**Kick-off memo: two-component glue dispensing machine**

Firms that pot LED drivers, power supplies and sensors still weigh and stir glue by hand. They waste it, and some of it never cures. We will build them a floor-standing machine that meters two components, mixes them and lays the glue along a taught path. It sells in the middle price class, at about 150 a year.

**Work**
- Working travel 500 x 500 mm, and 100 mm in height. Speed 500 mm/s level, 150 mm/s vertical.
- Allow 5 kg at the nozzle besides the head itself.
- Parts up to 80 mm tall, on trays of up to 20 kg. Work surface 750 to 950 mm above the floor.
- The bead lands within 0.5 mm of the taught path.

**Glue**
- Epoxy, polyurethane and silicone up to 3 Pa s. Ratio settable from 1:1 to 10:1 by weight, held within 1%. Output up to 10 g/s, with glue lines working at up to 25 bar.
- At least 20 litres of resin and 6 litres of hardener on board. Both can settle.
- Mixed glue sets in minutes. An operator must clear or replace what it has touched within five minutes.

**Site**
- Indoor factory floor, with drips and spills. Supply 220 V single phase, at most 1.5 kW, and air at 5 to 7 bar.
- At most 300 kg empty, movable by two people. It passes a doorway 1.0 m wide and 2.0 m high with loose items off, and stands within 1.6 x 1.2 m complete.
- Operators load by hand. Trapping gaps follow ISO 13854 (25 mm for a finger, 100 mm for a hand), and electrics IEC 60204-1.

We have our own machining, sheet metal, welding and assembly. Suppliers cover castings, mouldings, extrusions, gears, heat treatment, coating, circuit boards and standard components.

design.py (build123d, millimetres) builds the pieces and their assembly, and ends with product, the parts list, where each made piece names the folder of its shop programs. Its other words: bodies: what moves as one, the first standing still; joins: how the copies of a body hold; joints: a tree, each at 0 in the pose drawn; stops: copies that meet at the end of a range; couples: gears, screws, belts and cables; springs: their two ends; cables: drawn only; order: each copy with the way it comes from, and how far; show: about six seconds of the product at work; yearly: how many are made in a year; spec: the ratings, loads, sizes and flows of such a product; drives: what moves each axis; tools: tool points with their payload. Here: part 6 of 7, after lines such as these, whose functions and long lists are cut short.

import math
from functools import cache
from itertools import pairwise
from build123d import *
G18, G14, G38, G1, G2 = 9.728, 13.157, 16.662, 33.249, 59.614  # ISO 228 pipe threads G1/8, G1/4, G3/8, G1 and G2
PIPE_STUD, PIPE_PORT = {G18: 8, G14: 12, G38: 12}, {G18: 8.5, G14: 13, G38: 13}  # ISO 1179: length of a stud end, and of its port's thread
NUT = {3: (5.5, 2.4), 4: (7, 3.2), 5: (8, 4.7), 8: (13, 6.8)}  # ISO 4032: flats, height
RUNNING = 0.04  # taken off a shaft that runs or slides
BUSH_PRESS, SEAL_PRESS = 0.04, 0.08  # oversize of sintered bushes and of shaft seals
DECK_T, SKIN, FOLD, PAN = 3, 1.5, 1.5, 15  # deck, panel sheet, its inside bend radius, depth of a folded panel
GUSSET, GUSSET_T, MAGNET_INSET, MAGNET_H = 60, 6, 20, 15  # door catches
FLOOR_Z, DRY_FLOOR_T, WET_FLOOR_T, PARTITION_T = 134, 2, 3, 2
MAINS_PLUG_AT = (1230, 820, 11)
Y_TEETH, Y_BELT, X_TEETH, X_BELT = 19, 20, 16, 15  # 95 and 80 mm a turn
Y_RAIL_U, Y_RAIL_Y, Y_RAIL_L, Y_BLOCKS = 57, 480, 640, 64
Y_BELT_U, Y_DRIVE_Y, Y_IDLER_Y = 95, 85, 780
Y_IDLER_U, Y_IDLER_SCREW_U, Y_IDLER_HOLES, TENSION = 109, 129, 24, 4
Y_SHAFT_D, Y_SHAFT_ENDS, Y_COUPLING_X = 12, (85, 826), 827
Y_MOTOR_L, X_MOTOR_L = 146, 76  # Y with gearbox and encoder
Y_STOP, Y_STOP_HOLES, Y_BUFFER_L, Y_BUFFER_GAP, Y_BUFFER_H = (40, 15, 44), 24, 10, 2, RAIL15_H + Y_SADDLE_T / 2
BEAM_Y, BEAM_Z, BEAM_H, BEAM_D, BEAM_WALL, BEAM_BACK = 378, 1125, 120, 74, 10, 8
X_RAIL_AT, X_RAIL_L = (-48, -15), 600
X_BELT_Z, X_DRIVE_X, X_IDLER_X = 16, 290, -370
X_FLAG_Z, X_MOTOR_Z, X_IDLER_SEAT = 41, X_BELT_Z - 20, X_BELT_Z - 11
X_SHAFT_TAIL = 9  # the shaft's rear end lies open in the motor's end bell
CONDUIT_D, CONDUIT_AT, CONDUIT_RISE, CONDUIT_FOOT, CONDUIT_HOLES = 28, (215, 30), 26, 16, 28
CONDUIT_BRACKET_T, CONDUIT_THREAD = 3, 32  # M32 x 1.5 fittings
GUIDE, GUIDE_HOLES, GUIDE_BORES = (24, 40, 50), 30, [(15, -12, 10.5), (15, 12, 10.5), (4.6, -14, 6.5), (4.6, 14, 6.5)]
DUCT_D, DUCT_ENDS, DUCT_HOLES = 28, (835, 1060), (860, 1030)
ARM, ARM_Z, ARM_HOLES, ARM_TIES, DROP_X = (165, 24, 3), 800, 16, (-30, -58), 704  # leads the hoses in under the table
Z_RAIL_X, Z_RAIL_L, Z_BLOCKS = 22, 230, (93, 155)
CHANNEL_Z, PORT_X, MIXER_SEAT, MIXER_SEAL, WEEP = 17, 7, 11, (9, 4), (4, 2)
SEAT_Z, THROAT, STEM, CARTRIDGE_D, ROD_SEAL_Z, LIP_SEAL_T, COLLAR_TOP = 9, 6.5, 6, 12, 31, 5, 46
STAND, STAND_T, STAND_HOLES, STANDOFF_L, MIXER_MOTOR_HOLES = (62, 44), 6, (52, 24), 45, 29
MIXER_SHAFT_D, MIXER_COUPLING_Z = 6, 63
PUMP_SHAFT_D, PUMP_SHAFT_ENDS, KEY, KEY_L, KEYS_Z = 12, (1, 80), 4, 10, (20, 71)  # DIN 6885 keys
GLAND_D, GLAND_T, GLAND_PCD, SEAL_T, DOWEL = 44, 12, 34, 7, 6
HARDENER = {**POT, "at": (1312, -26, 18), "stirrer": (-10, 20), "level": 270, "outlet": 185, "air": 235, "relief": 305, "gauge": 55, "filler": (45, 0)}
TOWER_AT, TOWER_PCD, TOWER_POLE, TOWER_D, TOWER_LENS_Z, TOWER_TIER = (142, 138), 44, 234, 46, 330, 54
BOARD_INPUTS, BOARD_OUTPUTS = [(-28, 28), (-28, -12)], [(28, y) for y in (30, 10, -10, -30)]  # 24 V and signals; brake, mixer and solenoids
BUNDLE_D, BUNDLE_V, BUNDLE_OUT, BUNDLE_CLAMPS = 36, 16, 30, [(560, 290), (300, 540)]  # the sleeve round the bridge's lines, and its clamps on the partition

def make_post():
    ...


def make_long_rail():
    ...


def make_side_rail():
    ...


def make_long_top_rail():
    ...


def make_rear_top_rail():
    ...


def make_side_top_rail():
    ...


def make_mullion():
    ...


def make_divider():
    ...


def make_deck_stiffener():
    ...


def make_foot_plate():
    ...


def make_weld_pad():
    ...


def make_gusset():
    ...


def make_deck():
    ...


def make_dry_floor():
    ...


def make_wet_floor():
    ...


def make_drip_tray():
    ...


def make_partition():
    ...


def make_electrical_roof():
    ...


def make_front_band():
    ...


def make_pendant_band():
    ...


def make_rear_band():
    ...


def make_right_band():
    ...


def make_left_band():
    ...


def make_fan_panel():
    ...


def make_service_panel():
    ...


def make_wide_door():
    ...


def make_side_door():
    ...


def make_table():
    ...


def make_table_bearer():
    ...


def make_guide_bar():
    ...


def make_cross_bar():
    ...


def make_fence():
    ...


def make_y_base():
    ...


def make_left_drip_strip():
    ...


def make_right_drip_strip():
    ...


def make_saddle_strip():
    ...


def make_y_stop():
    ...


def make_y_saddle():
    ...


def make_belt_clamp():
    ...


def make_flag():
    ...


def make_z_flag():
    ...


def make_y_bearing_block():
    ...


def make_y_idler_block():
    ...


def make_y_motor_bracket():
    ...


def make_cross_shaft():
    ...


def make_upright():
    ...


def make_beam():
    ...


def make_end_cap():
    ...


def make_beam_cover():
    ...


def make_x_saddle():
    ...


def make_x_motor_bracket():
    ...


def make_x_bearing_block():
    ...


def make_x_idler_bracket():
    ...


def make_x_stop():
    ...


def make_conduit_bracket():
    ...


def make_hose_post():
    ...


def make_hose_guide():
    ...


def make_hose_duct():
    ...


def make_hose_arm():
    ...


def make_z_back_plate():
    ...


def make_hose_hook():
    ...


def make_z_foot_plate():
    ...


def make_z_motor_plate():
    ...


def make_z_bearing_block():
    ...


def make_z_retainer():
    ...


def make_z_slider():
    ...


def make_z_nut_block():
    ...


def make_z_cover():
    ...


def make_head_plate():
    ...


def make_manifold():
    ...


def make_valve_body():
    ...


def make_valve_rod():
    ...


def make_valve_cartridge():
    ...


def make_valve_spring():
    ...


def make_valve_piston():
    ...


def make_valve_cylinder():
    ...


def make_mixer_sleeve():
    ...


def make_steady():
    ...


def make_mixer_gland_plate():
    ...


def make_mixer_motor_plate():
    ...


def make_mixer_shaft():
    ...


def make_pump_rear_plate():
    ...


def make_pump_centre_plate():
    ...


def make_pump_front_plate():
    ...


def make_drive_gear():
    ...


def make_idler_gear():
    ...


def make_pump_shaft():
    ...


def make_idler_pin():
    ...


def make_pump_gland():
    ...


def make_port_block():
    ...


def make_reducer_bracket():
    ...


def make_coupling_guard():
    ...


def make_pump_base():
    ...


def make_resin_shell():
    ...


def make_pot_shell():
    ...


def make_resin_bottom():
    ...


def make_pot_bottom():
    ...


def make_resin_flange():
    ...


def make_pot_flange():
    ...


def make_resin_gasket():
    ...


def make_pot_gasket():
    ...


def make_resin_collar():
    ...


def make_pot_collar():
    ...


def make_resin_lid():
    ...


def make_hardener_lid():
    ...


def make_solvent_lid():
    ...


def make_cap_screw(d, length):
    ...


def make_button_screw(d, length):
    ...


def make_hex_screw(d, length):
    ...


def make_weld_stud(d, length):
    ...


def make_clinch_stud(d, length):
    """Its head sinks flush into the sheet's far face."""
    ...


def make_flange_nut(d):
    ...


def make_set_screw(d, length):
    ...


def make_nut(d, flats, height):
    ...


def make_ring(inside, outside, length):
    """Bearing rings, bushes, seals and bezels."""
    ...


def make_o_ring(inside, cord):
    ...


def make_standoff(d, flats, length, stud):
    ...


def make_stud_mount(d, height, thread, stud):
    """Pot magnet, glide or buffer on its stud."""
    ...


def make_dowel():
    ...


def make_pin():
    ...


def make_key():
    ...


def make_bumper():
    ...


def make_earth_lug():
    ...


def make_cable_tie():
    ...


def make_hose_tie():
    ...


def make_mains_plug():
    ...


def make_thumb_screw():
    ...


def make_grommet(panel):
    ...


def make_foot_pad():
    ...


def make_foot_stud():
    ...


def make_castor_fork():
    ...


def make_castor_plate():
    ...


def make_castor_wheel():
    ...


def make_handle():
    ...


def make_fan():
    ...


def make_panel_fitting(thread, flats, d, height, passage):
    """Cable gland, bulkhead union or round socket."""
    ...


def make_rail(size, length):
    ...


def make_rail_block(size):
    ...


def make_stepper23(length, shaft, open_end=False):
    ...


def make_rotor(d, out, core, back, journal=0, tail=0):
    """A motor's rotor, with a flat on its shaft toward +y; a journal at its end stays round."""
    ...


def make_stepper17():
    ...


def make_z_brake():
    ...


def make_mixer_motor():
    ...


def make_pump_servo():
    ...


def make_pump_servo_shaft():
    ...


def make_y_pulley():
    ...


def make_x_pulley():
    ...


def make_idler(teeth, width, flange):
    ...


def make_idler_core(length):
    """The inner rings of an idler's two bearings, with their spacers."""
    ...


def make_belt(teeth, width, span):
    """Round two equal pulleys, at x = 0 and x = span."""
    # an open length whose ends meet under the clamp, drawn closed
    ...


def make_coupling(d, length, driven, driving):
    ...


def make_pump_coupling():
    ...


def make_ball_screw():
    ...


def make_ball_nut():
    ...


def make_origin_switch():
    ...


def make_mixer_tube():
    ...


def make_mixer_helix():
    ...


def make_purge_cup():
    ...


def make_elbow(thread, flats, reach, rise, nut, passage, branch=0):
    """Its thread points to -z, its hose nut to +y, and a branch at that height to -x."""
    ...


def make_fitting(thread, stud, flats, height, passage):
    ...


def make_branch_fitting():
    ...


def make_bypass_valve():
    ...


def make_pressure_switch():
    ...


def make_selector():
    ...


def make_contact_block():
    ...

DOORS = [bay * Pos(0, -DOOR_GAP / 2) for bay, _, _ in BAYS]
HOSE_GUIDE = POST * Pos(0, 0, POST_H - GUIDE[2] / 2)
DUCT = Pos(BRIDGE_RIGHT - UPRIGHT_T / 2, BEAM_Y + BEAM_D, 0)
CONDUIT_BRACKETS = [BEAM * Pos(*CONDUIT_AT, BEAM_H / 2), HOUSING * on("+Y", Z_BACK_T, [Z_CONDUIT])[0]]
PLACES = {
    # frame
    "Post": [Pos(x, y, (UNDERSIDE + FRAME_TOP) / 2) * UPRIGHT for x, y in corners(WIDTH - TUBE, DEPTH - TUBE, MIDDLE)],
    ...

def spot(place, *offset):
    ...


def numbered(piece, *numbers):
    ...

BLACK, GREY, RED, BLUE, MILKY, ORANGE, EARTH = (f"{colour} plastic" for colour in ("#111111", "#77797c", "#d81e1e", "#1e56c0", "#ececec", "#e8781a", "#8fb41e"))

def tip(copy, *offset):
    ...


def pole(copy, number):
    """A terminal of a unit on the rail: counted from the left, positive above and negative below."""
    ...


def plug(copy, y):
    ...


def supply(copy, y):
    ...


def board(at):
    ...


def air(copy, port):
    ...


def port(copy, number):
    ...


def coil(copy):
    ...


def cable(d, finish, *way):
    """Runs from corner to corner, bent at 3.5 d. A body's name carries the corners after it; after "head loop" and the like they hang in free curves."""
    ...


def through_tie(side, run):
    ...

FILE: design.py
def conduit(aside=0, out=0):
    """The loop from the Z housing to the beam, or a line beside its middle."""
    (x1, y1, z1), (x0, y0, z0) = (spot(at, 0, 0, CONDUIT_RISE) for at in CONDUIT_BRACKETS)
    return ["carriage", (x0 + 12, y0 + aside, z0 + out), "carriage loop", (370, y0 + aside, z0 + out), (240 - out, y0 + aside, 1288 + out),
            (240 - out, y1 + aside, 1200 - out), "bridge", (x1 - 60, y1 + aside, z1 - out), (x1 + 12, y1 + aside, z1 - out)]


def duct(u, v, entry):
    """Down the duct from the height entry, and along the hose arm to where the lines drop into the cabinet."""
    x, y, _ = spot(DUCT, u, v, 0)
    return ["bridge", (x, y, entry), (x, y, ARM_Z - u), (DROP_X + u, y, ARM_Z - u)]


def past_beam(bore_number, u, v):
    """Through the hose guide and round the upright into the duct."""
    x, y, _ = spot(HOSE_GUIDE, *GUIDE_BORES[bore_number][:2], 0)
    behind = BEAM_Y + BEAM_D + DUCT_D + v
    return ["bridge loop", (x, y, 1345 if u > 5 else 1328), "bridge", (x, y, 1220), (x, y, 1110 + 2 * v), (x, behind, 1040 + 2 * v), (spot(DUCT, u, 0, 0)[0], behind, 1010 - v), *duct(u, v, 960 - v)]


def from_head(aside, out, u, v):
    """Through the conduit, along the beam and into the duct."""
    *loop, (x, y, z) = conduit(aside, out)
    return [*loop, (x + 90, y, z), *duct(u, v, z)]


def in_clamp(k, u=0, v=BUNDLE_V):
    """Where a line passes a clamp: down through the first, up through the second."""
    return tip(f"Bundle clamp-{k + 1}", (v - BUNDLE_V) * (1 - 2 * k), 0, BUNDLE_OUT + u)[:2]


def bundle(u=0, v=BUNDLE_V):
    """In the sleeve, which bows out as slack for the bridge's travel, down to its clamp on the partition."""
    (x0, y0), (x1, y1) = (DROP_X + u, BEAM_Y + BEAM_D + v), in_clamp(0, u, v)
    return ["bridge loop", (x0, y0, 620 + u / 2), "frame loop", (x0 + 190, (y0 + y1) / 2, 495), (x1, y1, 370 - u / 2), "frame", (x1, y1, 250)]


def festoon(u, v, y, z):
    """Through the sleeve and both clamps, up to y, z at the partition's last grommet."""
    down, up = in_clamp(0, u, v), in_clamp(1, u, v)
    return [*bundle(u, v), (*down, 210 - v), (*up, 210 - v), (*up, z), (up[0], y, z)]


def to_plc(number, y, z):
    """From a low grommet across the plate, and up before the stepper drivers to an output."""
    x, behind, _ = end = pole("PLC-1", -number)
    return [(x, y, z), (x, 105, z), (x, 105, 515), (x, behind, 515), end]


def door_lead(k):
    """It pulls apart at a flat connector when the door is set aside."""
    door, floor = f"Earth lug-{k + 1}", f"Earth lug-{k + 1 + len(DOORS)}"
    return cable(3, EARTH, "frame loop", tip(door, 20, 0, 3), tip(door, 90, 0, 12), tip(door, 70, 40, 50), tip(floor, 45, 0, 45), tip(floor, 45, 0, 8), tip(floor, 20, 0, 3))


# Supplies: 220 V 10 A from the cord, through the main switch and the breaker; 24 V 8.8 A from the control supply, always on;
#   the contactor gives 220 V to both servo drives and to the drive supply, 48 V 7.3 A. Air at 6 bar, and at 2 bar for the tanks.
# Y, X and Z steppers (4, 2.8 and 2 A): stepper drivers 1 to 3, 5.6 A peak, by 4 x 0.75 mm2 cables; the Y encoder by a grey one to driver 1.
# Pump servos (2.8 A, 8.4 A peak): servo drives 1 and 2, by orange 4 x 0.75 mm2 cables; their encoders by the grey ones beside them.
# Z brake 0.3 A, mixer motor 2 A, dispensing and solvent solenoids 0.13 A: outputs 1 to 4 of the output board, by 2 x 0.5 mm2 cables.
# Stirrer air motors: solenoid valves 3 and 4. These and the purge valve (0.13 A each): PLC outputs, 0.5 A, by 2 x 0.5 mm2 cables.
# The 24 V terminals hold slow fuses: 4 A for the output board and the dump valve, 2 A for each other way.
# Origin switches and pendant: motion controller. Float and pressure switches (two cores each), buttons, touch panel and tower: PLC. Fan 0.17 A: 24 V terminals.
# A pressure switch stops both pumps at 25 bar, should a valve stay shut or the mixer cure, and the bypass opens at 30; 10 g/s of a 3 Pa s resin takes about 15 bar.
# The emergency stop drops both relays. Their first contacts lie in series with the contactor's coil; the second contact of relay 2 feeds the
#   output board, so that brake and valves close and the mixer stops, and the dump valve (solenoid valve 2), which shuts off and vents the main
#   air block, so that the stirrers stop and the tanks get no more air; that of relay 1 tells the PLC, which waits for a new start.
# Earth: from the cord to the frame's stud, and on to the terminals, plate, console, supplies and servos; each door has its own lead.
CABLES = [
    # resin, hardener and solvent
    cable(10, BLACK, tip("Outlet valve-1", 0, 0, 50), (1016, 680, 198), (1016, 580, 198), (840, 580, 198), tip("Pump fitting-1", 0, 0, 28)),
    cable(10, BLACK, tip("Dip tube-1", 26, 0, 29), "frame loop", (1190, -37, 388), (1190, 0, 265), (1250, 126.5, 297), "frame", (1130, 126.5, 297),
          (1130, 126.5, 198), (1130, 548, 198), (1010, 548, 198), tip("Pump fitting-3", 0, 0, 28)),
    cable(10, BLACK, "head", tip("Glue elbow-1", 0, 42, 24), "head loop", (493, 200, 1290), *through_tie(-1, 42), "carriage loop", (424, 440, 1378), (408, 442, 1250),
          (560, 436, 1246), "bridge loop", (730, 408, 1332), *past_beam(0, 10, 22), *bundle(10, 22), (722, 566, 176), (864, 566, 176), tip("Pump fitting-2", 0, 0, 28)),
    cable(10, RED, "head", tip("Glue elbow-2", 0, 42, 24), "head loop", (607, 200, 1290), *through_tie(1, 58), "carriage loop", (448, 450, 1362), (448, 456, 1240),
          (560, 452, 1235), "bridge loop", (720, 425, 1345), *past_beam(1, 10, 11), *bundle(10, 11), (722, 555, 165), (900, 555, 165), (1034, 555, 176),
          tip("Pump fitting-4", 0, 0, 28)),
    cable(6, BLUE, "head", tip("Flush valve-1", 0, 92, 14), "head loop", (501, 248, 1390), (490, 350, 1422), "carriage loop", (428, 425, 1362), (422, 432, 1226),
          (560, 432, 1228), "bridge loop", (720, 396, 1305), *past_beam(2, 1, 15), *festoon(1, 15, 250, 660), (1089, 271, 660), (1089, 271, 920), (984, 266, 920),
          port("Solvent valve-1", 1)),  # one length, with no joint inside the cabinet
    cable(6, BLUE, "head", tip("Flush valve-1", -16, 60, 14), (501, 290, 1232), (599, 290, 1232), (599, 248, 1232), tip("Hardener flush valve-1", 0, 32, 14)),
    cable(6, BLUE, port("Solvent valve-1", 0), (936, 266, 985), (1095, 280, 985), tip("Dip tube-2", 26, 0, 29)),
    # air
    cable(6, MILKY, "head", tip("Air branch-1", 0, -5.5, 22), "head loop", (531.5, 205.5, 1345), (500, 280, 1392), (440, 370, 1408), "carriage loop", (420, 476, 1345),
          (440, 474, 1242),
          (560, 474, 1240), "bridge loop", (720, 438, 1325), *past_beam(3, 1, 8), *bundle(1, 8), (713, 552, 202), (713, 400, 202), (755, 330, 271), (755, 219, 271),
          port("Solenoid valve-1", 1)),
    cable(6, MILKY, "head loop", tip("Air branch-1", 0, 5.5, 22), (531.5, 194.5, 1380), (595, 215, 1450), (660, 215, 1385), (640, 210, 1310), (568.5, 200, 1365),
          tip("Air fitting-1", 0, 0, 19)),
    cable(8, BLUE, tip("Air inlet-1", 0, 0, -10), (1135, 132.5, 460), (1135, 60, 460), (1135, 60, 520), (710, 60, 520), tip("Filter regulator-1", -24, 0, 28)),
    cable(6, BLUE, tip("Filter regulator-1", 24, 0, 28), (710, 171, 520), (745, 171, 545), (790, 171, 545), (790, 171, 501), port("Solenoid valve-2", 0)),
    cable(6, BLUE, port("Solenoid valve-2", 1), (750, 219, 501), (750, 215, 570), air("Main air block-1", 0)),
    cable(6, BLUE, air("Main air block-1", -2), (750, 183, 570), (750, 140, 570), (750, 140, 400), (710, 140, 400), tip("Filter regulator-2", -24, 0, 28)),
    cable(6, BLUE, tip("Filter regulator-2", 24, 0, 28), (710, 260, 400), (750, 260, 400), (750, 132, 400), air("Tank air block-1", 2)),
    cable(6, MILKY, air("Main air block-1", -1), (740, 199, 570), (740, 171, 271), port("Solenoid valve-1", 0)),
    cable(6, MILKY, air("Main air block-1", 2), (770, 247, 570), (770, 171, 300), (770, 171, 221), port("Solenoid valve-3", 0)),
    cable(4, MILKY, air("Main air block-1", 1), (762, 231, 570), (762, 150, 300), (762, 150, 171), (740, 171, 171), port("Solenoid valve-4", 0)),
    cable(6, MILKY, air("Tank air block-1", 1), (765, 116, 400), (765, 116, 655), (1088, 116, 655), (1088, 219, 655), (1088, 219, 920), (984, 221, 920), port("Purge valve-1", 1)),
    cable(6, MILKY, port("Purge valve-1", 0), (936, 221, 915), (960, 270, 915), port("Solvent valve-1", 2)),
    cable(6, MILKY, air("Tank air block-1", 0), (755, 100, 400), (755, 100, 665), (1086, 100, 665), (1086, 262, 665), (1086, 262, 1030), (993.5, 364, 1068),
          tip("Ball valve-3", 0, 0, 50)),
    cable(6, MILKY, air("Tank air block-1", -1), (745, 84, 400), (745, 92, 665), (1098, 92, 665), (1098, 274, 665), (1098, 274, 875), (1150, 274, 875), (1150, 532, 875),
          (951, 532, 875), (951, 532, 1040), (951, 680, 1040), tip("Ball valve-1", 0, 0, 50)),
    cable(6, MILKY, port("Solenoid valve-3", 1), (778, 219, 221), (778, 247, 610), (1104, 266, 610), (1104, 266, 915), (1140, 310, 915), (1140, 310, 875), (1140, 520, 875),
          (1000, 520, 875), (1000, 520, 1050), (1050, 555, 1095), tip("Air motor-1", 0, -60, -26)),
    cable(4, MILKY, port("Solenoid valve-4", 1), (787, 219, 171), (787, 219, 306), (787, 139, 306), (1215, 139, 306), "frame loop", (1400, 60, 330),
          (1440, -90, 450), (1345, -150, 490), tip("Air motor-2", 0, -60, -26)),
    cable(4, MILKY, air("Tank air block-1", -2), (750, 68, 400), (750, 76, 309), (1095, 76, 309), (1095, 132, 309), (1215, 132, 309), "frame loop", (1200, 10, 245),
          (1200, -105, 320), (1255, -100, 460), (1281.6, -69.4, 450), tip("Ball valve-2", 0, 0, 50)),
    # mains and earth
    cable(8, BLACK, MAINS_PLUG_AT, (1230, 300, 4), (1240, 132.5, 200), (1095, 132.5, 200), (1095, 132.5, 460), (1150.5, 132.5, 460), tip("Main switch block-1", 0, -15, -28)),
    cable(8, BLACK, tip("Main switch block-1", -14, 0, -28), (1150.5, 69, 620), (1150.5, 69, 565), (1095, 69, 565), (1095, 69, 635), (615, 69, 635), (615, 69, 580),
          (615, 167, 580), (615, 167, 650), (559, 167, 650), pole("Breaker-1", 2)),
    cable(3, EARTH, "frame loop", tip("Mains gland-1", 0, -5, -14), (1150, 120, 175), (1138, 80, 165), tip("Earth lug-9", 20, 0, 5)),
    cable(4, EARTH, tip("Floor stud-5", 0, 0, 10), (1110, 80, 160), (1110, 50, 160), (705, 50, 160), (705, 50, 300), (705, 90, 300), (655, 90, 300), (655, 90, 330),
          (655, 195, 330), (422, 195, 330), pole("Terminals-1", -13)),
    *[door_lead(k) for k in range(len(DOORS))],
    cable(4, EARTH, pole("Terminals-1", -14), (431, 195, 520), (610, 195, 520), tip("Plate earth screw-1", 0, 0, 2)),
    cable(6, BLACK, pole("Breaker-1", -1), (541, 167, 510), (585, 167, 510), (585, 155, 645), (507, 155, 645), pole("Contactor-1", 4)),
    cable(6, BLACK, pole("Breaker-1", -2), (559, 167, 510), (559, 210, 510), (640, 210, 510), (640, 210, 215), (640, 165, 215), (514, 165, 215), supply("Control supply-1", -30)),
    cable(6, BLACK, pole("Contactor-1", -3), (496, 155, 510), (540, 155, 510), (540, 60, 510), (540, 60, 470), plug("Servo drive-2", 50)),
    cable(6, BLACK, pole("Contactor-1", -2), (484, 155, 510), (470, 60, 510), (470, 60, 470), plug("Servo drive-1", 50)),
    cable(6, BLACK, pole("Contactor-1", -1), (473, 155, 500), (340, 155, 500), (340, 155, 215), (284, 155, 215), supply("Drive supply-1", -30)),
    # 48 V and 24 V
    cable(5, RED, supply("Drive supply-1", 32), (284, 120, 277), (200, 120, 277), (200, 120, 388), plug("Stepper driver-3", -32)),
    cable(5, RED, supply("Drive supply-1", 20), (284, 120, 265), (150, 120, 265), (150, 120, 388), plug("Stepper driver-2", -32)),
    cable(5, RED, supply("Drive supply-1", 8), (284, 180, 253), (100, 180, 253), (100, 120, 253), (100, 120, 388), plug("Stepper driver-1", -32)),
    cable(5, RED, supply("Control supply-1", 32), (514, 160, 277), (514, 160, 310), (514, 195, 310), (414, 195, 310), pole("Terminals-1", -12)),
    cable(4, RED, pole("Terminals-1", -7), (371, 195, 525), (299, 177, 525), pole("Relay-2", -2)),
    cable(4, RED, pole("Relay-2", -1), (291, 177, 298), (552, 177, 298), board(BOARD_INPUTS[0])),
    cable(4, RED, pole("Terminals-1", 2), (328, 195, 640), (255, 195, 640), (255, 161, 640), pole("PLC-1", 16)),
    cable(4, RED, pole("Terminals-1", -1), (319, 195, 525), (271, 177, 525), pole("Relay-1", -1)),
    cable(4, RED, pole("Terminals-1", -5), (354, 195, 485), (320, 195, 485), (320, 160, 485), (320, 160, 456), plug("Motion controller-1", 36)),
    cable(4, RED, pole("Terminals-1", -3), (336, 195, 505), (50, 172.5, 505), (50, 172.5, 460), (19.5, 172.5, 460), tip("Fan-1", 40, -60, 18)),
    # signals on the plate
    cable(4, GREY, plug("Motion controller-1", 27), (320, 125, 447), (200, 125, 447), plug("Stepper driver-3", 27)),
    cable(4, GREY, plug("Motion controller-1", 18), (320, 125, 438), (150, 125, 438), plug("Stepper driver-2", 18)),
    cable(4, GREY, plug("Motion controller-1", 9), (320, 125, 429), (100, 125, 429), plug("Stepper driver-1", 9)),
    cable(4, GREY, pole("PLC-1", -13), (227, 161, 420), (320, 161, 420), plug("Motion controller-1", 0)),
    cable(4, GREY, pole("PLC-1", -16), (255, 161, 490), (435, 161, 490), (435, 161, 440), (435, 70, 440), (470, 70, 440), plug("Servo drive-1", 20)),
    cable(4, GREY, pole("PLC-1", -15), (246, 161, 485), (405, 161, 485), (405, 161, 430), (405, 65, 430), (540, 65, 430), plug("Servo drive-2", 10)),
    cable(4, GREY, pole("PLC-1", -14), (237, 161, 425), (340, 161, 425), (340, 161, 258), (552, 161, 258), board(BOARD_INPUTS[1])),
    cable(3, GREY, pole("Relay-1", -2), (279, 177, 520), (279, 140, 520), (218, 140, 520), (218, 161, 520), pole("PLC-1", -12)),
    cable(3, GREY, pole("Relay-1", 1), (271, 177, 640), (299, 177, 640), pole("Relay-2", 2)),
    cable(4, GREY, pole("Relay-2", 1), (291, 177, 635), (291, 205, 635), (473, 205, 635), (473, 155, 635), pole("Contactor-1", 1)),
    # pumps, solenoids and tanks
    cable(7, ORANGE, tip("Pump servo-1", 0, 42, -148), (826.5, 173, 280), (735, 173, 280), (735, 95, 280), (735, 95, 235), (470, 95, 235), (470, 95, 325), (470, 50, 325),
          (470, 50, 370), plug("Servo drive-1", -50)),
    cable(6, GREY, tip("Pump servo-1", 0, 42, -164), (826.5, 157, 275), (826.5, 85, 275), (826.5, 85, 235), (510, 85, 235), (510, 85, 395), (510, 45, 395), (470, 45, 395),
          plug("Servo drive-1", -25)),
    cable(7, ORANGE, tip("Pump servo-2", 0, 42, -148), (996.5, 173, 270), (996.5, 95, 270), (996.5, 95, 225), (540, 95, 225), (540, 50, 225), (540, 50, 370),
          plug("Servo drive-2", -50)),
    cable(6, GREY, tip("Pump servo-2", 0, 42, -164), (996.5, 157, 265), (955, 157, 265), (955, 85, 265), (955, 85, 225), (580, 85, 225), (580, 45, 225), (580, 45, 395),
          (540, 45, 395), plug("Servo drive-2", -25)),
    cable(4.5, GREY, tip("Pressure switch-1", 0, 0, 42), (945, 449, 176), (945, 120, 176), (710, 120, 176), (710, 120, 241), (710, 90, 241), (655, 90, 241), (655, 205, 241),
          (655, 205, 515), (162, 205, 515), (162, 161, 515), pole("PLC-1", -6)),
    cable(4.5, GREY, tip("Pressure switch-2", 0, 0, 42), (1110, 449, 176), (1110, 90, 176), (700, 90, 176), (700, 90, 219), (640, 90, 219), (640, 130, 219), (640, 130, 500),
          (152, 130, 500), (152, 161, 500), pole("PLC-1", -5)),
    cable(4, BLACK, coil("Solenoid valve-1"), (720, 251, 280), (720, 98, 303), (608, 98, 303), (608, 98, 260), board(BOARD_OUTPUTS[2])),
    cable(4, BLACK, coil("Solvent valve-1"), (1016, 275, 895), (1100, 221, 895), (1100, 221, 330), (725, 221, 293), (725, 95, 293), (655, 95, 293), (655, 190, 293),
          (655, 190, 240), (608, 190, 240), board(BOARD_OUTPUTS[3])),
    cable(4, BLACK, coil("Solenoid valve-2"), (728, 251, 510), (728, 251, 308), (728, 140, 305), (291, 140, 305), (291, 140, 520), (291, 177, 520), pole("Relay-2", -1)),
    cable(4, BLACK, coil("Solenoid valve-3"), (730, 251, 230), (730, 140, 250), (730, 140, 295), *to_plc(3, 140, 295)),
    cable(4, BLACK, coil("Solenoid valve-4"), (730, 251, 180), (730, 130, 200), (730, 130, 295), *to_plc(2, 130, 295)),
    cable(4, BLACK, coil("Purge valve-1"), (1016, 230, 888), (1098, 209, 888), (1098, 209, 340), (730, 130, 305), *to_plc(1, 130, 305)),
    cable(4, GREY, tip("Resin float-1", 0, 0, 16), (1048.5, 736, 1015), (1160, 749, 1015), (1160, 749, 865), (1160, 257, 865), (1101, 257, 865), (1101, 257, 800), (1101, 90, 800),
          (1101, 90, 635), (785, 90, 635), (785, 90, 309), (655, 90, 309), (655, 120, 309), (270, 120, 309), (270, 120, 520), (199, 120, 520), (199, 161, 520), pole("PLC-1", -10)),
    cable(4, GREY, tip("Pot float-2", 0, 0, 16), (1073, 410, 995), (1093, 256, 995), (1093, 256, 660), (1093, 55, 660), (695, 55, 660), (695, 55, 303), (695, 82, 303),
          (545, 82, 303), (545, 135, 303), (190, 135, 303), (190, 135, 485), (190, 161, 485), pole("PLC-1", -9)),
    cable(4, GREY, tip("Pot float-1", 0, 0, 16), "frame loop", (1312, -79, 400), (1280, -140, 375), (1205, -95, 290), (1205, 20, 255), (1260, 140, 296), "frame", (930, 140, 296), (930, 85, 293), (615, 85, 293),
          (615, 200, 293), (615, 200, 515), (180, 200, 515), (180, 161, 515), pole("PLC-1", -8)),
    # axes and head
    cable(CONDUIT_D, BLACK, *conduit()),
    cable(BUNDLE_D, BLACK, "bridge", (DROP_X, BEAM_Y + BEAM_D + BUNDLE_V, ARM_Z - 45), *bundle()),  # braided sleeves
    cable(BUNDLE_D, BLACK, (*in_clamp(1), 250), (*in_clamp(1), 590)),
    cable(6, BLACK, tip("Y motor-1", -28.2, 0, -116), (967, 165, 761), (967, 165, 623), (967, 124, 623), (655, 124, 623), (655, 124, 500), (655, 170, 500), (100, 170, 500),
          (100, 100, 500), (100, 100, 406), plug("Stepper driver-1", -14)),
    cable(4, GREY, tip("Y motor-1", -28.2, 0, -136), (987, 160, 761), (987, 160, 630), (987, 130, 630), (648, 130, 630), (648, 130, 493), (70, 130, 493), (70, 100, 493),
          (70, 100, 417), (100, 100, 417), plug("Stepper driver-1", -3)),
    cable(4, GREY, tip("Origin switch-1", 0, -6.5, 6), (270, 230, 738), (270, 300, 738), (270, 300, 665), (270, 145, 665), (270, 145, 411), (320, 145, 411),
          plug("Motion controller-1", -9)),
    cable(6, BLACK, "bridge", tip("Axis motor-1", 0, -28.2, -68), (735, 474, 1053), (790, 474, 1095), *duct(1, 22, 1095), *festoon(1, 22, 180, 623), (625, 180, 623),
          (625, 115, 623), (150, 115, 623), (150, 115, 406), plug("Stepper driver-2", -14)),
    cable(4, GREY, "bridge", tip("Origin switch-2", 5, -6, 10), (175, 434, 1161), (175, 466, 1161), *duct(-12, 8, 1161), *festoon(-12, 8, 191, 637), (485, 191, 637),
          (485, 150, 637), (365, 150, 637), (365, 150, 402), (320, 150, 402), plug("Motion controller-1", -18)),
    cable(6, BLACK, "carriage loop", tip("Z motor-1", 0, -21, -15), (680, 338, 1325), (690, 350, 1402), (785, 362, 1388), (765, 372, 1275), (630, 393, 1325),
          *from_head(-5, -5, -6, 8),
          *festoon(-6, 8, 182, 638), (525, 182, 638), (525, 182, 510), (200, 182, 510), (200, 95, 510), (200, 95, 406), plug("Stepper driver-3", -14)),
    cable(4, BLACK, "carriage loop", tip("Z brake-1", 0, -21, -58), (620, 338, 1368), (630, 393, 1335), *from_head(-5, 5, -6, 14),
          *festoon(-6, 14, 177, 631), (608, 177, 631), (608, 177, 300), board(BOARD_OUTPUTS[0])),
    cable(4, BLACK, "head loop", tip("Mixer motor-1", 0, 0, -74), (550, 248, 1335), (610, 275, 1340), (640, 265, 1395), (735, 265, 1388), "carriage loop", (740, 310, 1305),
          (660, 403, 1335), *from_head(5, 5, -6, 19),
          *festoon(-6, 19, 186, 626), (635, 186, 626), (635, 186, 280), (608, 186, 280), board(BOARD_OUTPUTS[1])),
    cable(4, BLACK, "carriage", tip("Origin switch-3", 5, 0, 10), (557, 314, 1288), "carriage loop", (557, 314, 1350), (650, 325, 1345), (665, 415, 1325),
          *from_head(5, -5, -6, 24),
          *festoon(-6, 24, 191, 621), (655, 191, 621), (655, 191, 525), (440, 191, 525), (440, 191, 393), (440, 145, 393), (320, 145, 393), plug("Motion controller-1", -27)),
    # console and pendant
    cable(6, GREY, tip("Touch panel-1", 40, 0, -28), tip("Touch panel-1", 40, 0, -70), (1028, 84, 885), (1028, 84, 633), (710, 84, 633), (710, 138, 633), (630, 138, 633),
          (630, 138, 585), (630, 200, 585), (630, 200, 655), (237, 200, 655), (237, 161, 655), pole("PLC-1", 14)),
    cable(5, GREY, tip("Tower body-1", 0, 0, TOWER_POLE + 20), (1122, 138, 915), (1038, 88, 885), (1038, 88, 760), (1038, 131, 760), (1038, 131, 639), (218, 131, 639),
          (218, 131, 600), (218, 90, 600), (218, 90, 645), (218, 161, 645), pole("PLC-1", 12)),
    cable(6, GREY, tip("Start contact-1", 0, 0, -40), tip("Start contact-1", 0, 0, -75), (1035, 80, 905), (1035, 80, 755), (1035, 123, 755), (705, 123, 755), (705, 123, 634),
          (645, 123, 634), (645, 123, 590), (530, 123, 590), (530, 123, 650), (199, 161, 650), pole("PLC-1", 10)),
    *[cable(3, GREY, tip(a, 8, 0, -40), tip(a, 8, 0, -54), tip(b, -8, 0, -54), tip(b, -8, 0, -40))
      for a, b in pairwise(["Start contact-1", *numbered("Selector contact", 1, 3, 2), "Stop contact-1", "Emergency contact-1"])],
    cable(4, GREY, tip("Emergency contact-1", 0, 0, -40), tip("Emergency contact-1", 0, 0, -75), (1043, 77, 880), (1043, 77, 670), (710, 77, 670), (710, 135, 670),
          (710, 135, 623), (655, 135, 623), (655, 135, 595), (610, 135, 595), (610, 135, 635), (279, 135, 635), (279, 177, 635), pole("Relay-1", 2)),
    cable(4, EARTH, tip("Earth screw-1", 0, 0, -10), (900, 158, 1008), (1031, 72, 880), (1031, 72, 675), (695, 82, 675), (695, 82, 634), (655, 82, 634), (655, 82, 660),
          (655, 195, 660), (431, 195, 660), pole("Terminals-1", 14)),
    cable(3, EARTH, tip("Earth screw-2", 0, 0, -10), (880, 120, 898), tip("Touch panel-1", -40, 0, -70), tip("Touch panel-1", -40, 0, -28)),
    cable(6, GREY, tip("Pendant socket-1", 0, 0, -10), (1120, 70, 742), (1120, 70, 670), (800, 70, 670), (800, 75, 622), (655, 75, 622),
          (655, 75, 570), (655, 125, 570), (320, 125, 570), (320, 125, 384), plug("Motion controller-1", -36)),
    cable(7, BLACK, "frame loop", tip("Pendant plug-1", 0, 0, 36), (1120, -72, 742), (1150, -62, 640), (1120, -45, 470), (1050, -22, 570), tip("Pendant boot-1", 0, 0, 36)),
]

if __name__ == "__main__":
    assembly = Compound(children=[
        *[at * make_post() for at in PLACES["Post"]],  # Post
        *[at * make_long_rail() for at in PLACES["Long rail"]],  # Long rail
        *[at * make_side_rail() for at in PLACES["Side rail"]],  # Side rail
        *[at * make_long_top_rail() for at in PLACES["Long top rail"]],  # Long top rail
        *[at * make_rear_top_rail() for at in PLACES["Rear top rail"]],  # Rear top rail
        *[at * make_side_top_rail() for at in PLACES["Side top rail"]],  # Side top rail
        *[at * make_mullion() for at in PLACES["Mullion"]],  # Mullion
        *[at * make_divider() for at in PLACES["Divider"]],  # Divider
        *[at * make_deck_stiffener() for at in PLACES["Deck stiffener"]],  # Deck stiffener
        *[at * make_foot_plate() for at in PLACES["Foot plate"]],  # Foot plate
        *[at * make_weld_pad() for at in PLACES["Weld pad"]],  # Weld pad

        *[at * make_gusset() for at in PLACES["Gusset"]],  # Gusset
        *[at * make_deck() for at in PLACES["Deck"]],  # Deck
        *[at * make_dry_floor() for at in PLACES["Dry floor"]],  # Dry floor
        *[at * make_wet_floor() for at in PLACES["Wet floor"]],  # Wet floor
        *[at * make_partition() for at in PLACES["Partition"]],  # Partition
        *[at * make_electrical_roof() for at in PLACES["Electrical roof"]],  # Electrical roof
        *[at * make_front_band() for at in PLACES["Front band"]],  # Front band
        *[at * make_pendant_band() for at in PLACES["Pendant band"]],  # Pendant band
        *[at * make_rear_band() for at in PLACES["Rear band"]],  # Rear band
        *[at * make_right_band() for at in PLACES["Right band"]],  # Right band
        *[at * make_left_band() for at in PLACES["Left band"]],  # Left band
        *[at * make_fan_panel() for at in PLACES["Fan panel"]],  # Fan panel
        *[at * make_service_panel() for at in PLACES["Service panel"]],  # Service panel
        *[at * make_wide_door() for at in PLACES["Wide door"]],  # Wide door
        *[at * make_side_door() for at in PLACES["Side door"]],  # Side door
        *[at * make_handle() for at in PLACES["Handle"]],  # Handle
        *[at * make_stud_mount(20, MAGNET_H, 5, 6) for at in PLACES["Door magnet"]],  # Door magnet
        *[at * make_standoff(5, 8, MAGNET_H, 6) for at in PLACES["Door standoff"]],  # Door standoff
        *[at * make_button_screw(5, 10) for at in PLACES["Door screw"]],  # Door screw
        *[at * make_foot_pad() for at in PLACES["Foot pad"]],  # Foot pad
        *[at * make_foot_stud() for at in PLACES["Foot stud"]],  # Foot stud
        *[at * make_nut(16, 24, 8) for at in PLACES["Foot nut"]],  # Foot nut
        *[at * make_castor_plate() for at in PLACES["Castor plate"]],  # Castor plate
        *[at * make_castor_fork() for at in PLACES["Castor fork"]],  # Castor fork
        *[at * make_castor_wheel() for at in PLACES["Castor wheel"]],  # Castor wheel
        *[at * make_cap_screw(6, 12) for at in PLACES["Castor screw"]],  # Castor screw
        *[at * make_fan() for at in PLACES["Fan"]],  # Fan
        *[at * make_button_screw(4, 30) for at in PLACES["Fan screw"]],  # Fan screw
        *[at * make_nut(4, *NUT[4]) for at in PLACES["Fan nut"]],  # Fan nut
        *[at * make_selector() for at in PLACES["Main switch"]],  # Main switch
        *[at * make_ring(22, 30, 7) for at in PLACES["Main switch bezel"]],  # Main switch bezel
        *[at * make_contact_block() for at in PLACES["Main switch block"]],  # Main switch block
        *[at * make_panel_fitting(16, 19, 18, 22, 9) for at in PLACES["Mains gland"]],  # Mains gland
        *[at * make_nut(16, 22, 5) for at in PLACES["Gland nut"]],  # Gland nut
        *[at * make_mains_plug() for at in PLACES["Mains plug"]],  # Mains plug
        *[at * make_weld_stud(5, 10) for at in PLACES["Door stud"]],  # Door stud
        *[at * make_clinch_stud(5, 10) for at in PLACES["Floor stud"]],  # Floor stud
        *[at * make_earth_lug() for at in PLACES["Earth lug"]],  # Earth lug
        *[at * make_flange_nut(5) for at in PLACES["Earth stud nut"]],  # Earth stud nut
        *[at * make_panel_fitting(14, 17, 15, 16, 8) for at in PLACES["Air inlet"]],  # Air inlet
        *[at * make_nut(14, 17, 4) for at in PLACES["Air inlet nut"]],  # Air inlet nut
        *[at * make_grommet(SKIN) for at in PLACES["Panel grommet"]],  # Panel grommet
        *[at * make_grommet(PARTITION_T) for at in PLACES["Partition grommet"]],  # Partition grommet
        *[at * make_grommet(DECK_T) for at in PLACES["Deck grommet"]],  # Deck grommet
        *[at * make_table_bearer() for at in PLACES["Table bearer"]],  # Table bearer
        *[at * make_cap_screw(6, 16) for at in PLACES["Bearer screw"]],  # Bearer screw
        *[at * make_table() for at in PLACES["Table"]],  # Table
        *[at * make_cap_screw(6, 16) for at in PLACES["Table screw"]],  # Table screw
        *[at * make_guide_bar() for at in PLACES["Guide bar"]],  # Guide bar
        *[at * make_cross_bar() for at in PLACES["Cross bar"]],  # Cross bar
        *[at * make_cap_screw(5, 16) for at in PLACES["Bar screw"]],  # Bar screw
        *[at * make_fence() for at in PLACES["Fence"]],  # Fence
        *[at * make_cap_screw(5, 12) for at in PLACES["Fence screw"]],  # Fence screw
        *[at * make_purge_cup() for at in PLACES["Purge cup"]],  # Purge cup
        *[at * make_y_base() for at in PLACES["Y base"]],  # Y base
        *[at * make_left_drip_strip() for at in PLACES["Left drip strip"]],  # Left drip strip
        *[at * make_right_drip_strip() for at in PLACES["Right drip strip"]],  # Right drip strip
        *[at * make_saddle_strip() for at in PLACES["Saddle strip"]],  # Saddle strip
        *[at * make_button_screw(6, 20) for at in PLACES["Y base screw"]],  # Y base screw
        *[at * make_pin() for at in PLACES["Rail pin"]],  # Rail pin
        *[at * make_rail(15, Y_RAIL_L) for at in PLACES["Y rail"]],  # Y rail
        *[at * make_rail_block(15) for at in PLACES["Y block"]],  # Y block
        *[at * make_cap_screw(4, 20) for at in PLACES["Y rail screw"]],  # Y rail screw
        *[at * make_y_stop() for at in PLACES["Y stop"]],  # Y stop
        *[at * make_cap_screw(6, 55) for at in PLACES["Y stop screw"]],  # Y stop screw
        *[at * make_stud_mount(15, Y_BUFFER_L, 4, 10) for at in PLACES["Y buffer"]],  # Y buffer
        *[at * make_y_bearing_block() for at in PLACES["Y bearing block"]],  # Y bearing block
        *[at * make_y_idler_block() for at in PLACES["Y idler block"]],  # Y idler block
        *[at * make_y_motor_bracket() for at in PLACES["Y motor bracket"]],  # Y motor bracket
        *[at * make_cap_screw(5, 20) for at in PLACES["Y foot screw"]],  # Y foot screw
        *[at * make_ring(17.2, 28, 8) for at in PLACES["Y bearing"]],  # Y bearing
        *[at * make_ring(12, 17.1, 8) for at in PLACES["Y bearing inner"]],  # Y bearing inner
        *[at * make_cross_shaft() for at in PLACES["Cross shaft"]],  # Cross shaft
        *[at * make_y_pulley() for at in PLACES["Y pulley"]],  # Y pulley
        *[at * make_cap_screw(4, 14) for at in PLACES["Y pulley screw"]],  # Y pulley screw
        *[at * make_idler(Y_TEETH, Y_BELT, 35) for at in PLACES["Y idler"]],  # Y idler
        *[at * make_idler_core(2 * (Y_IDLER_U - Y_BELT_U)) for at in PLACES["Y idler core"]],  # Y idler core
        *[at * make_button_screw(6, 40) for at in PLACES["Y idler screw"]],  # Y idler screw
        *[at * make_belt(Y_TEETH, Y_BELT, Y_IDLER_Y - Y_DRIVE_Y) for at in PLACES["Y belt"]],  # Y belt
        *[at * make_coupling(25, 30, Y_SHAFT_D, Y_SHAFT_D) for at in PLACES["Y coupling"]],  # Y coupling
        *[at * make_set_screw(4, 5) for at in PLACES["Y coupling screw"]],  # Y coupling screw
        *[at * make_stepper23(Y_MOTOR_L, Y_SHAFT_D) for at in PLACES["Y motor"]],  # Y motor
        *[at * make_rotor(Y_SHAFT_D, 21, 34, Y_MOTOR_L - 10) for at in PLACES["Y rotor"]],  # Y rotor
        *[at * make_stepper23(X_MOTOR_L, 8, open_end=True) for at in PLACES["Axis motor"]],  # Axis motor
        *[at * make_rotor(8, 40, 34, X_MOTOR_L - 10, journal=19, tail=X_SHAFT_TAIL) for at in PLACES["Axis rotor"]],  # Axis rotor
        *[at * make_cap_screw(4, 12) for at in PLACES["Axis motor screw"]],  # Axis motor screw
        *[at * make_origin_switch() for at in PLACES["Origin switch"]],  # Origin switch
        *[at * make_cap_screw(3, 8) for at in PLACES["Switch screw"]],  # Switch screw
        *[at * make_y_saddle() for at in PLACES["Y saddle"]],  # Y saddle
        *[at * make_cap_screw(4, 16) for at in PLACES["Y saddle screw"]],  # Y saddle screw
        *[at * make_belt_clamp() for at in PLACES["Belt clamp"]],  # Belt clamp
        *[at * make_hex_screw(4, 16) for at in PLACES["Clamp screw"]],  # Clamp screw
        *[at * make_flag() for at in PLACES["Flag"]],  # Flag
        *[at * make_z_flag() for at in PLACES["Z flag"]],  # Z flag
        *[at * make_button_screw(3, 6) for at in PLACES["Flag screw"]],  # Flag screw
        *[at * make_upright() for at in PLACES["Upright"]],  # Upright
        *[at * make_cap_screw(8, 30) for at in PLACES["Upright screw"]],  # Upright screw
        *[at * make_pin() for at in PLACES["Upright pin"]],  # Upright pin
        *[at * make_set_screw(4, 5) for at in PLACES["Beam set screw"]],  # Beam set screw
        *[at * make_beam() for at in PLACES["Beam"]],  # Beam
        *[at * make_end_cap() for at in PLACES["End cap"]],  # End cap
        *[at * make_cap_screw(8, 130) for at in PLACES["Beam screw"]],  # Beam screw
        *[at * make_beam_cover() for at in PLACES["Beam cover"]],  # Beam cover
        *[at * make_button_screw(4, 10) for at in PLACES["Cover screw"]],  # Cover screw
        *[at * make_rail(20, X_RAIL_L) for at in PLACES["X rail"]],  # X rail
        *[at * make_rail_block(20) for at in PLACES["X block"]],  # X block
        *[at * make_cap_screw(5, 16) for at in PLACES["X rail screw"]],  # X rail screw
        *[at * make_x_saddle() for at in PLACES["X saddle"]],  # X saddle
        *[at * make_cap_screw(5, 12) for at in PLACES["X saddle screw"]],  # X saddle screw
        *[at * make_x_motor_bracket() for at in PLACES["X motor bracket"]],  # X motor bracket
        *[at * make_x_idler_bracket() for at in PLACES["X idler bracket"]],  # X idler bracket
        *[at * make_cap_screw(5, 16) for at in PLACES["X bracket screw"]],  # X bracket screw
        *[at * make_x_bearing_block() for at in PLACES["X bearing block"]],  # X bearing block
        *[at * make_ring(12.6, 22, 7) for at in PLACES["X bearing"]],  # X bearing
        *[at * make_ring(8, 12.5, 7) for at in PLACES["X bearing inner"]],  # X bearing inner
        *[at * make_cap_screw(5, 50) for at in PLACES["X bearing screw"]],  # X bearing screw
        *[at * make_x_stop() for at in PLACES["X stop"]],  # X stop
        *[at * make_cap_screw(5, 50) for at in PLACES["X stop screw"]],  # X stop screw
        *[at * make_stud_mount(15, Y_BUFFER_L, 4, 10) for at in PLACES["X bumper"]],  # X bumper
        *[at * make_x_pulley() for at in PLACES["X pulley"]],  # X pulley
        *[at * make_set_screw(4, 5) for at in PLACES["X pulley screw"]],  # X pulley screw
        *[at * make_idler(X_TEETH, X_BELT, 29) for at in PLACES["X idler"]],  # X idler
        *[at * make_idler_core(2 * (X_BELT_Z - X_IDLER_SEAT)) for at in PLACES["X idler core"]],  # X idler core
        *[at * make_button_screw(6, 30) for at in PLACES["X idler screw"]],  # X idler screw
        *[at * make_belt(X_TEETH, X_BELT, X_DRIVE_X - X_IDLER_X) for at in PLACES["X belt"]],  # X belt
        *[at * make_conduit_bracket() for at in PLACES["Conduit bracket"]],  # Conduit bracket
        *[at * make_button_screw(4, 10) for at in PLACES["Conduit screw"]],  # Conduit screw
        *[at * make_panel_fitting(CONDUIT_THREAD, 36, 35, 18, CONDUIT_D + 0.4) for at in PLACES["Conduit gland"]],  # Conduit gland
        *[at * make_nut(CONDUIT_THREAD, 36, 6) for at in PLACES["Conduit nut"]],  # Conduit nut
        *[at * make_hose_post() for at in PLACES["Hose post"]],  # Hose post
        *[at * make_button_screw(4, 10) for at in PLACES["Post screw"]],  # Post screw
        *[at * make_hose_guide() for at in PLACES["Hose guide"]],  # Hose guide
        *[at * make_cap_screw(4, 20) for at in PLACES["Guide screw"]],  # Guide screw
        *[at * make_hose_duct() for at in PLACES["Hose duct"]],  # Hose duct
        *[at * make_button_screw(4, 8) for at in PLACES["Duct screw"]],  # Duct screw
        *[at * make_hose_arm() for at in PLACES["Hose arm"]],  # Hose arm
        *[at * make_button_screw(4, 10) for at in PLACES["Arm screw"]],  # Arm screw
        *[at * make_cable_tie() for at in PLACES["Cable tie"]],  # Cable tie
        *[at * make_z_back_plate() for at in PLACES["Z back plate"]],  # Z back plate
        *[at * make_cap_screw(5, 14) for at in PLACES["Ear screw"]],  # Ear screw
        *[at * make_pin() for at in PLACES["Ear pin"]],  # Ear pin
        *[at * make_hose_hook() for at in PLACES["Hose hook"]],  # Hose hook
        *[at * make_button_screw(4, 12) for at in PLACES["Hook screw"]],  # Hook screw
        *[at * make_z_foot_plate() for at in PLACES["Z foot plate"]],  # Z foot plate
        *[at * make_z_motor_plate() for at in PLACES["Z motor plate"]],  # Z motor plate
        *[at * make_z_bearing_block() for at in PLACES["Z bearing block"]],  # Z bearing block
        *[at * make_cap_screw(4, 12) for at in PLACES["Z plate screw"]],  # Z plate screw
        *[at * make_z_retainer() for at in PLACES["Z retainer"]],  # Z retainer
        *[at * make_cap_screw(3, 8) for at in PLACES["Retainer screw"]],  # Retainer screw
        *[at * make_ring(13.9, 22, 6) for at in PLACES["Z bearing"]],  # Z bearing
        *[at * make_ring(10, 13.8, 6) for at in PLACES["Z bearing inner"]],  # Z bearing inner
        *[at * make_ring(10.7, 16, 5) for at in PLACES["Z foot bearing"]],  # Z foot bearing
        *[at * make_ring(8, 10.6, 5) for at in PLACES["Z foot bearing inner"]],  # Z foot bearing inner
        *[at * make_ball_screw() for at in PLACES["Ball screw"]],  # Ball screw
        *[at * make_ball_nut() for at in PLACES["Ball nut"]],  # Ball nut
        *[at * make_cap_screw(4, 16) for at in PLACES["Ball nut screw"]],  # Ball nut screw
        *[at * make_nut(10, 16, 5) for at in PLACES["Z lock nut"]],  # Z lock nut
        *[at * make_coupling(19, 25, 8, 5) for at in PLACES["Z coupling"]],  # Z coupling
        *[at * make_set_screw(4, 5) for at in PLACES["Z coupling screw"]],  # Z coupling screw
        *[at * make_stepper17() for at in PLACES["Z motor"]],  # Z motor
        *[at * make_rotor(5, 24, 22, 40) for at in PLACES["Z rotor"]],  # Z rotor
        *[at * make_z_brake() for at in PLACES["Z brake"]],  # Z brake
        *[at * make_cap_screw(3, 12) for at in PLACES["Z motor screw"]],  # Z motor screw
        *[at * make_rail(15, Z_RAIL_L) for at in PLACES["Z rail"]],  # Z rail
        *[at * make_rail_block(15) for at in PLACES["Z block"]],  # Z block
        *[at * make_cap_screw(4, 16) for at in PLACES["Z rail screw"]],  # Z rail screw
        *[at * make_bumper() for at in PLACES["Z bumper"]],  # Z bumper
        *[at * make_z_slider() for at in PLACES["Z slider"]],  # Z slider
        *[at * make_cap_screw(4, 20) for at in PLACES["Z slider screw"]],  # Z slider screw
        *[at * make_z_nut_block() for at in PLACES["Z nut block"]],  # Z nut block
        *[at * make_cap_screw(4, 40) for at in PLACES["Nut block screw"]],  # Nut block screw
        *[at * make_z_cover() for at in PLACES["Z cover"]],  # Z cover
        *[at * make_button_screw(3, 6) for at in PLACES["Z cover screw"]],  # Z cover screw
        *[at * make_head_plate() for at in PLACES["Head plate"]],  # Head plate
        *[at * make_cap_screw(5, 12) for at in PLACES["Head screw"]],  # Head screw
        *[at * make_pin() for at in PLACES["Head pin"]],  # Head pin
        *[at * make_manifold() for at in PLACES["Manifold"]],  # Manifold
        *[at * make_steady() for at in PLACES["Steady"]],  # Steady
        *[at * make_cap_screw(5, 12) for at in PLACES["Steady screw"]],  # Steady screw
        *[at * make_cap_screw(5, 20) for at in PLACES["Manifold screw"]],  # Manifold screw
        *[at * make_pin() for at in PLACES["Manifold pin"]],  # Manifold pin
        *[at * make_set_screw(8, 8) for at in PLACES["Channel plug"]],  # Channel plug
        *[at * make_elbow(G18, 14, 14, 92, 12, 4, branch=60) for at in PLACES["Flush valve"]],  # Flush valve
        *[at * make_elbow(G18, 14, 14, 32, 12, 4) for at in PLACES["Hardener flush valve"]],  # Hardener flush valve
        *[at * make_valve_body() for at in PLACES["Valve body"]],  # Valve body
        *[at * make_cap_screw(4, 25) for at in PLACES["Valve screw"]],  # Valve screw
        *[at * make_o_ring(12, 1.5) for at in PLACES["Valve ring"]],  # Valve ring
        *[at * make_valve_rod() for at in PLACES["Valve rod"]],  # Valve rod
        *[at * make_ring(STEM - RUNNING, CARTRIDGE_D + SEAL_PRESS, LIP_SEAL_T) for at in PLACES["Rod seal"]],  # Rod seal
        *[at * make_valve_cartridge() for at in PLACES["Valve cartridge"]],  # Valve cartridge
        *[at * make_valve_spring() for at in PLACES["Valve spring"]],  # Valve spring
        *[at * make_valve_piston() for at in PLACES["Valve piston"]],  # Valve piston
        *[at * make_o_ring(21, 2) for at in PLACES["Piston ring"]],  # Piston ring
        *[at * make_valve_cylinder() for at in PLACES["Valve cylinder"]],  # Valve cylinder
        *[at * make_branch_fitting() for at in PLACES["Air branch"]],  # Air branch
        *[at * make_fitting(5, 4, 12, 19, 2.5) for at in PLACES["Air fitting"]],  # Air fitting
        *[at * make_elbow(G18, 17, 24, 42, 19, 5) for at in PLACES["Glue elbow"]],  # Glue elbow
        *[at * make_hose_tie() for at in PLACES["Hose tie"]],  # Hose tie
        *[at * make_ring(MIXER_SHAFT_D - RUNNING, MIXER_SEAL[0] + SEAL_PRESS, MIXER_SEAL[1]) for at in PLACES["Mixer seal"]],  # Mixer seal
        *[at * make_mixer_gland_plate() for at in PLACES["Mixer gland plate"]],  # Mixer gland plate
        *[at * make_ring(MIXER_SHAFT_D, 10 + BUSH_PRESS, STAND_T) for at in PLACES["Mixer bush"]],  # Mixer bush
        *[at * make_standoff(4, 7, STANDOFF_L, 12) for at in PLACES["Standoff"]],  # Standoff
        *[at * make_mixer_motor_plate() for at in PLACES["Mixer motor plate"]],  # Mixer motor plate
        *[at * make_cap_screw(4, 12) for at in PLACES["Stand screw"]],  # Stand screw
        *[at * make_mixer_motor() for at in PLACES["Mixer motor"]],  # Mixer motor
        *[at * make_rotor(5, 20, 24, 60) for at in PLACES["Mixer rotor"]],  # Mixer rotor
        *[at * make_cap_screw(4, 12) for at in PLACES["Mixer motor screw"]],  # Mixer motor screw
        *[at * make_coupling(19, 25, MIXER_SHAFT_D, 5) for at in PLACES["Mixer coupling"]],  # Mixer coupling
        *[at * make_set_screw(4, 5) for at in PLACES["Mixer coupling screw"]],  # Mixer coupling screw
        *[at * make_mixer_shaft() for at in PLACES["Mixer shaft"]],  # Mixer shaft
        *[at * make_mixer_tube() for at in PLACES["Mixer tube"]],  # Mixer tube
        *[at * make_mixer_helix() for at in PLACES["Mixer helix"]],  # Mixer helix
        *[at * make_mixer_sleeve() for at in PLACES["Mixer sleeve"]],  # Mixer sleeve
        *[at * make_thumb_screw() for at in PLACES["Thumb screw"]],  # Thumb screw
        *[at * make_drip_tray() for at in PLACES["Drip tray"]],  # Drip tray
        *[at * make_pump_base() for at in PLACES["Pump base"]],  # Pump base
        *[at * make_weld_stud(6, 20) for at in PLACES["Pump stud"]],  # Pump stud
        *[at * make_flange_nut(6) for at in PLACES["Pump nut"]],  # Pump nut
        *[at * make_cap_screw(6, 14) for at in PLACES["Pump foot screw"]],  # Pump foot screw
        *[at * make_port_block() for at in PLACES["Port block"]],  # Port block
        *[at * make_o_ring(12, 1.5) for at in PLACES["Pump ring"]],  # Pump ring
        *[at * make_fitting(G14, PIPE_STUD[G14], 19, 28, 8) for at in PLACES["Pump fitting"]],  # Pump fitting
        *[at * make_pressure_switch() for at in PLACES["Pressure switch"]],  # Pressure switch
        *[at * make_bypass_valve() for at in PLACES["Bypass valve"]],  # Bypass valve
        *[at * make_pump_rear_plate() for at in PLACES["Pump rear plate"]],  # Pump rear plate
        *[at * make_pump_centre_plate() for at in PLACES["Pump centre plate"]],  # Pump centre plate
        *[at * make_pump_front_plate() for at in PLACES["Pump front plate"]],  # Pump front plate
        *[at * make_dowel() for at in PLACES["Pump dowel"]],  # Pump dowel
        *[at * make_cap_screw(6, 55) for at in PLACES["Pump bolt"]],  # Pump bolt
        *[at * make_idler_pin() for at in PLACES["Idler pin"]],  # Idler pin
        *[at * make_idler_gear() for at in PLACES["Idler gear"]],  # Idler gear
        *[at * make_drive_gear() for at in PLACES["Drive gear"]],  # Drive gear
        *[at * make_pump_shaft() for at in PLACES["Pump shaft"]],  # Pump shaft
        *[at * make_key() for at in PLACES["Pump key"]],  # Pump key
        *[at * make_ring(PUMP_SHAFT_D - RUNNING, 22 + SEAL_PRESS, SEAL_T) for at in PLACES["Pump seal"]],  # Pump seal
        *[at * make_o_ring(22, 1.5) for at in PLACES["Gland ring"]],  # Gland ring
        *[at * make_pump_gland() for at in PLACES["Pump gland"]],  # Pump gland
        *[at * make_cap_screw(4, 20) for at in PLACES["Gland screw"]],  # Gland screw
        *[at * make_pump_coupling() for at in PLACES["Pump coupling"]],  # Pump coupling
        *[at * make_ring(28, 42, 22) for at in PLACES["Coupling sleeve"]],  # Coupling sleeve
        *[at * make_set_screw(4, 5) for at in PLACES["Pump coupling screw"]],  # Pump coupling screw
        *[at * make_reducer_bracket() for at in PLACES["Reducer bracket"]],  # Reducer bracket
        *[at * make_pump_servo() for at in PLACES["Pump servo"]],  # Pump servo
        *[at * make_pump_servo_shaft() for at in PLACES["Pump servo shaft"]],  # Pump servo shaft
        *[at * make_cap_screw(5, 20) for at in PLACES["Reducer screw"]],  # Reducer screw
        *[at * make_coupling_guard() for at in PLACES["Coupling guard"]],  # Coupling guard
        *[at * make_button_screw(4, 8) for at in PLACES["Guard screw"]],  # Guard screw
        *[at * make_resin_shell() for at in PLACES["Resin shell"]],  # Resin shell
        *[at * make_resin_bottom() for at in PLACES["Resin bottom"]],  # Resin bottom
        *[at * make_resin_collar() for at in PLACES["Resin collar"]],  # Resin collar
        *[at * make_resin_flange() for at in PLACES["Resin flange"]],  # Resin flange
        *[at * make_resin_gasket() for at in PLACES["Resin gasket"]],  # Resin gasket
        *[at * make_resin_lid() for at in PLACES["Resin lid"]],  # Resin lid
        *[at * make_pot_shell() for at in PLACES["Pot shell"]],  # Pot shell
        *[at * make_pot_bottom() for at in PLACES["Pot bottom"]],  # Pot bottom
        *[at * make_pot_collar() for at in PLACES["Pot collar"]],  # Pot collar
        *[at * make_pot_flange() for at in PLACES["Pot flange"]],  # Pot flange
        *[at * make_pot_gasket() for at in PLACES["Pot gasket"]],  # Pot gasket
        *[at * make_hardener_lid() for at in PLACES["Hardener lid"]],  # Hardener lid
        *[at * make_solvent_lid() for at in PLACES["Solvent lid"]],  # Solvent lid
        *[at * make_clinch_stud(5, 15) for at in PLACES["Collar stud"]],  # Collar stud
        *[at * make_flange_nut(5) for at in PLACES["Collar nut"]],  # Collar nut
        *[at * make_stud_mount(20, HARDENER["at"][2], 5, 10) for at in PLACES["Tank foot"]],  # Tank foot
        *[at * make_flange_nut(5) for at in PLACES["Tank foot nut"]],  # Tank foot nut
        *[at * make_weld_stud(8, 16) for at in PLACES["Lid stud"]],  # Lid stud
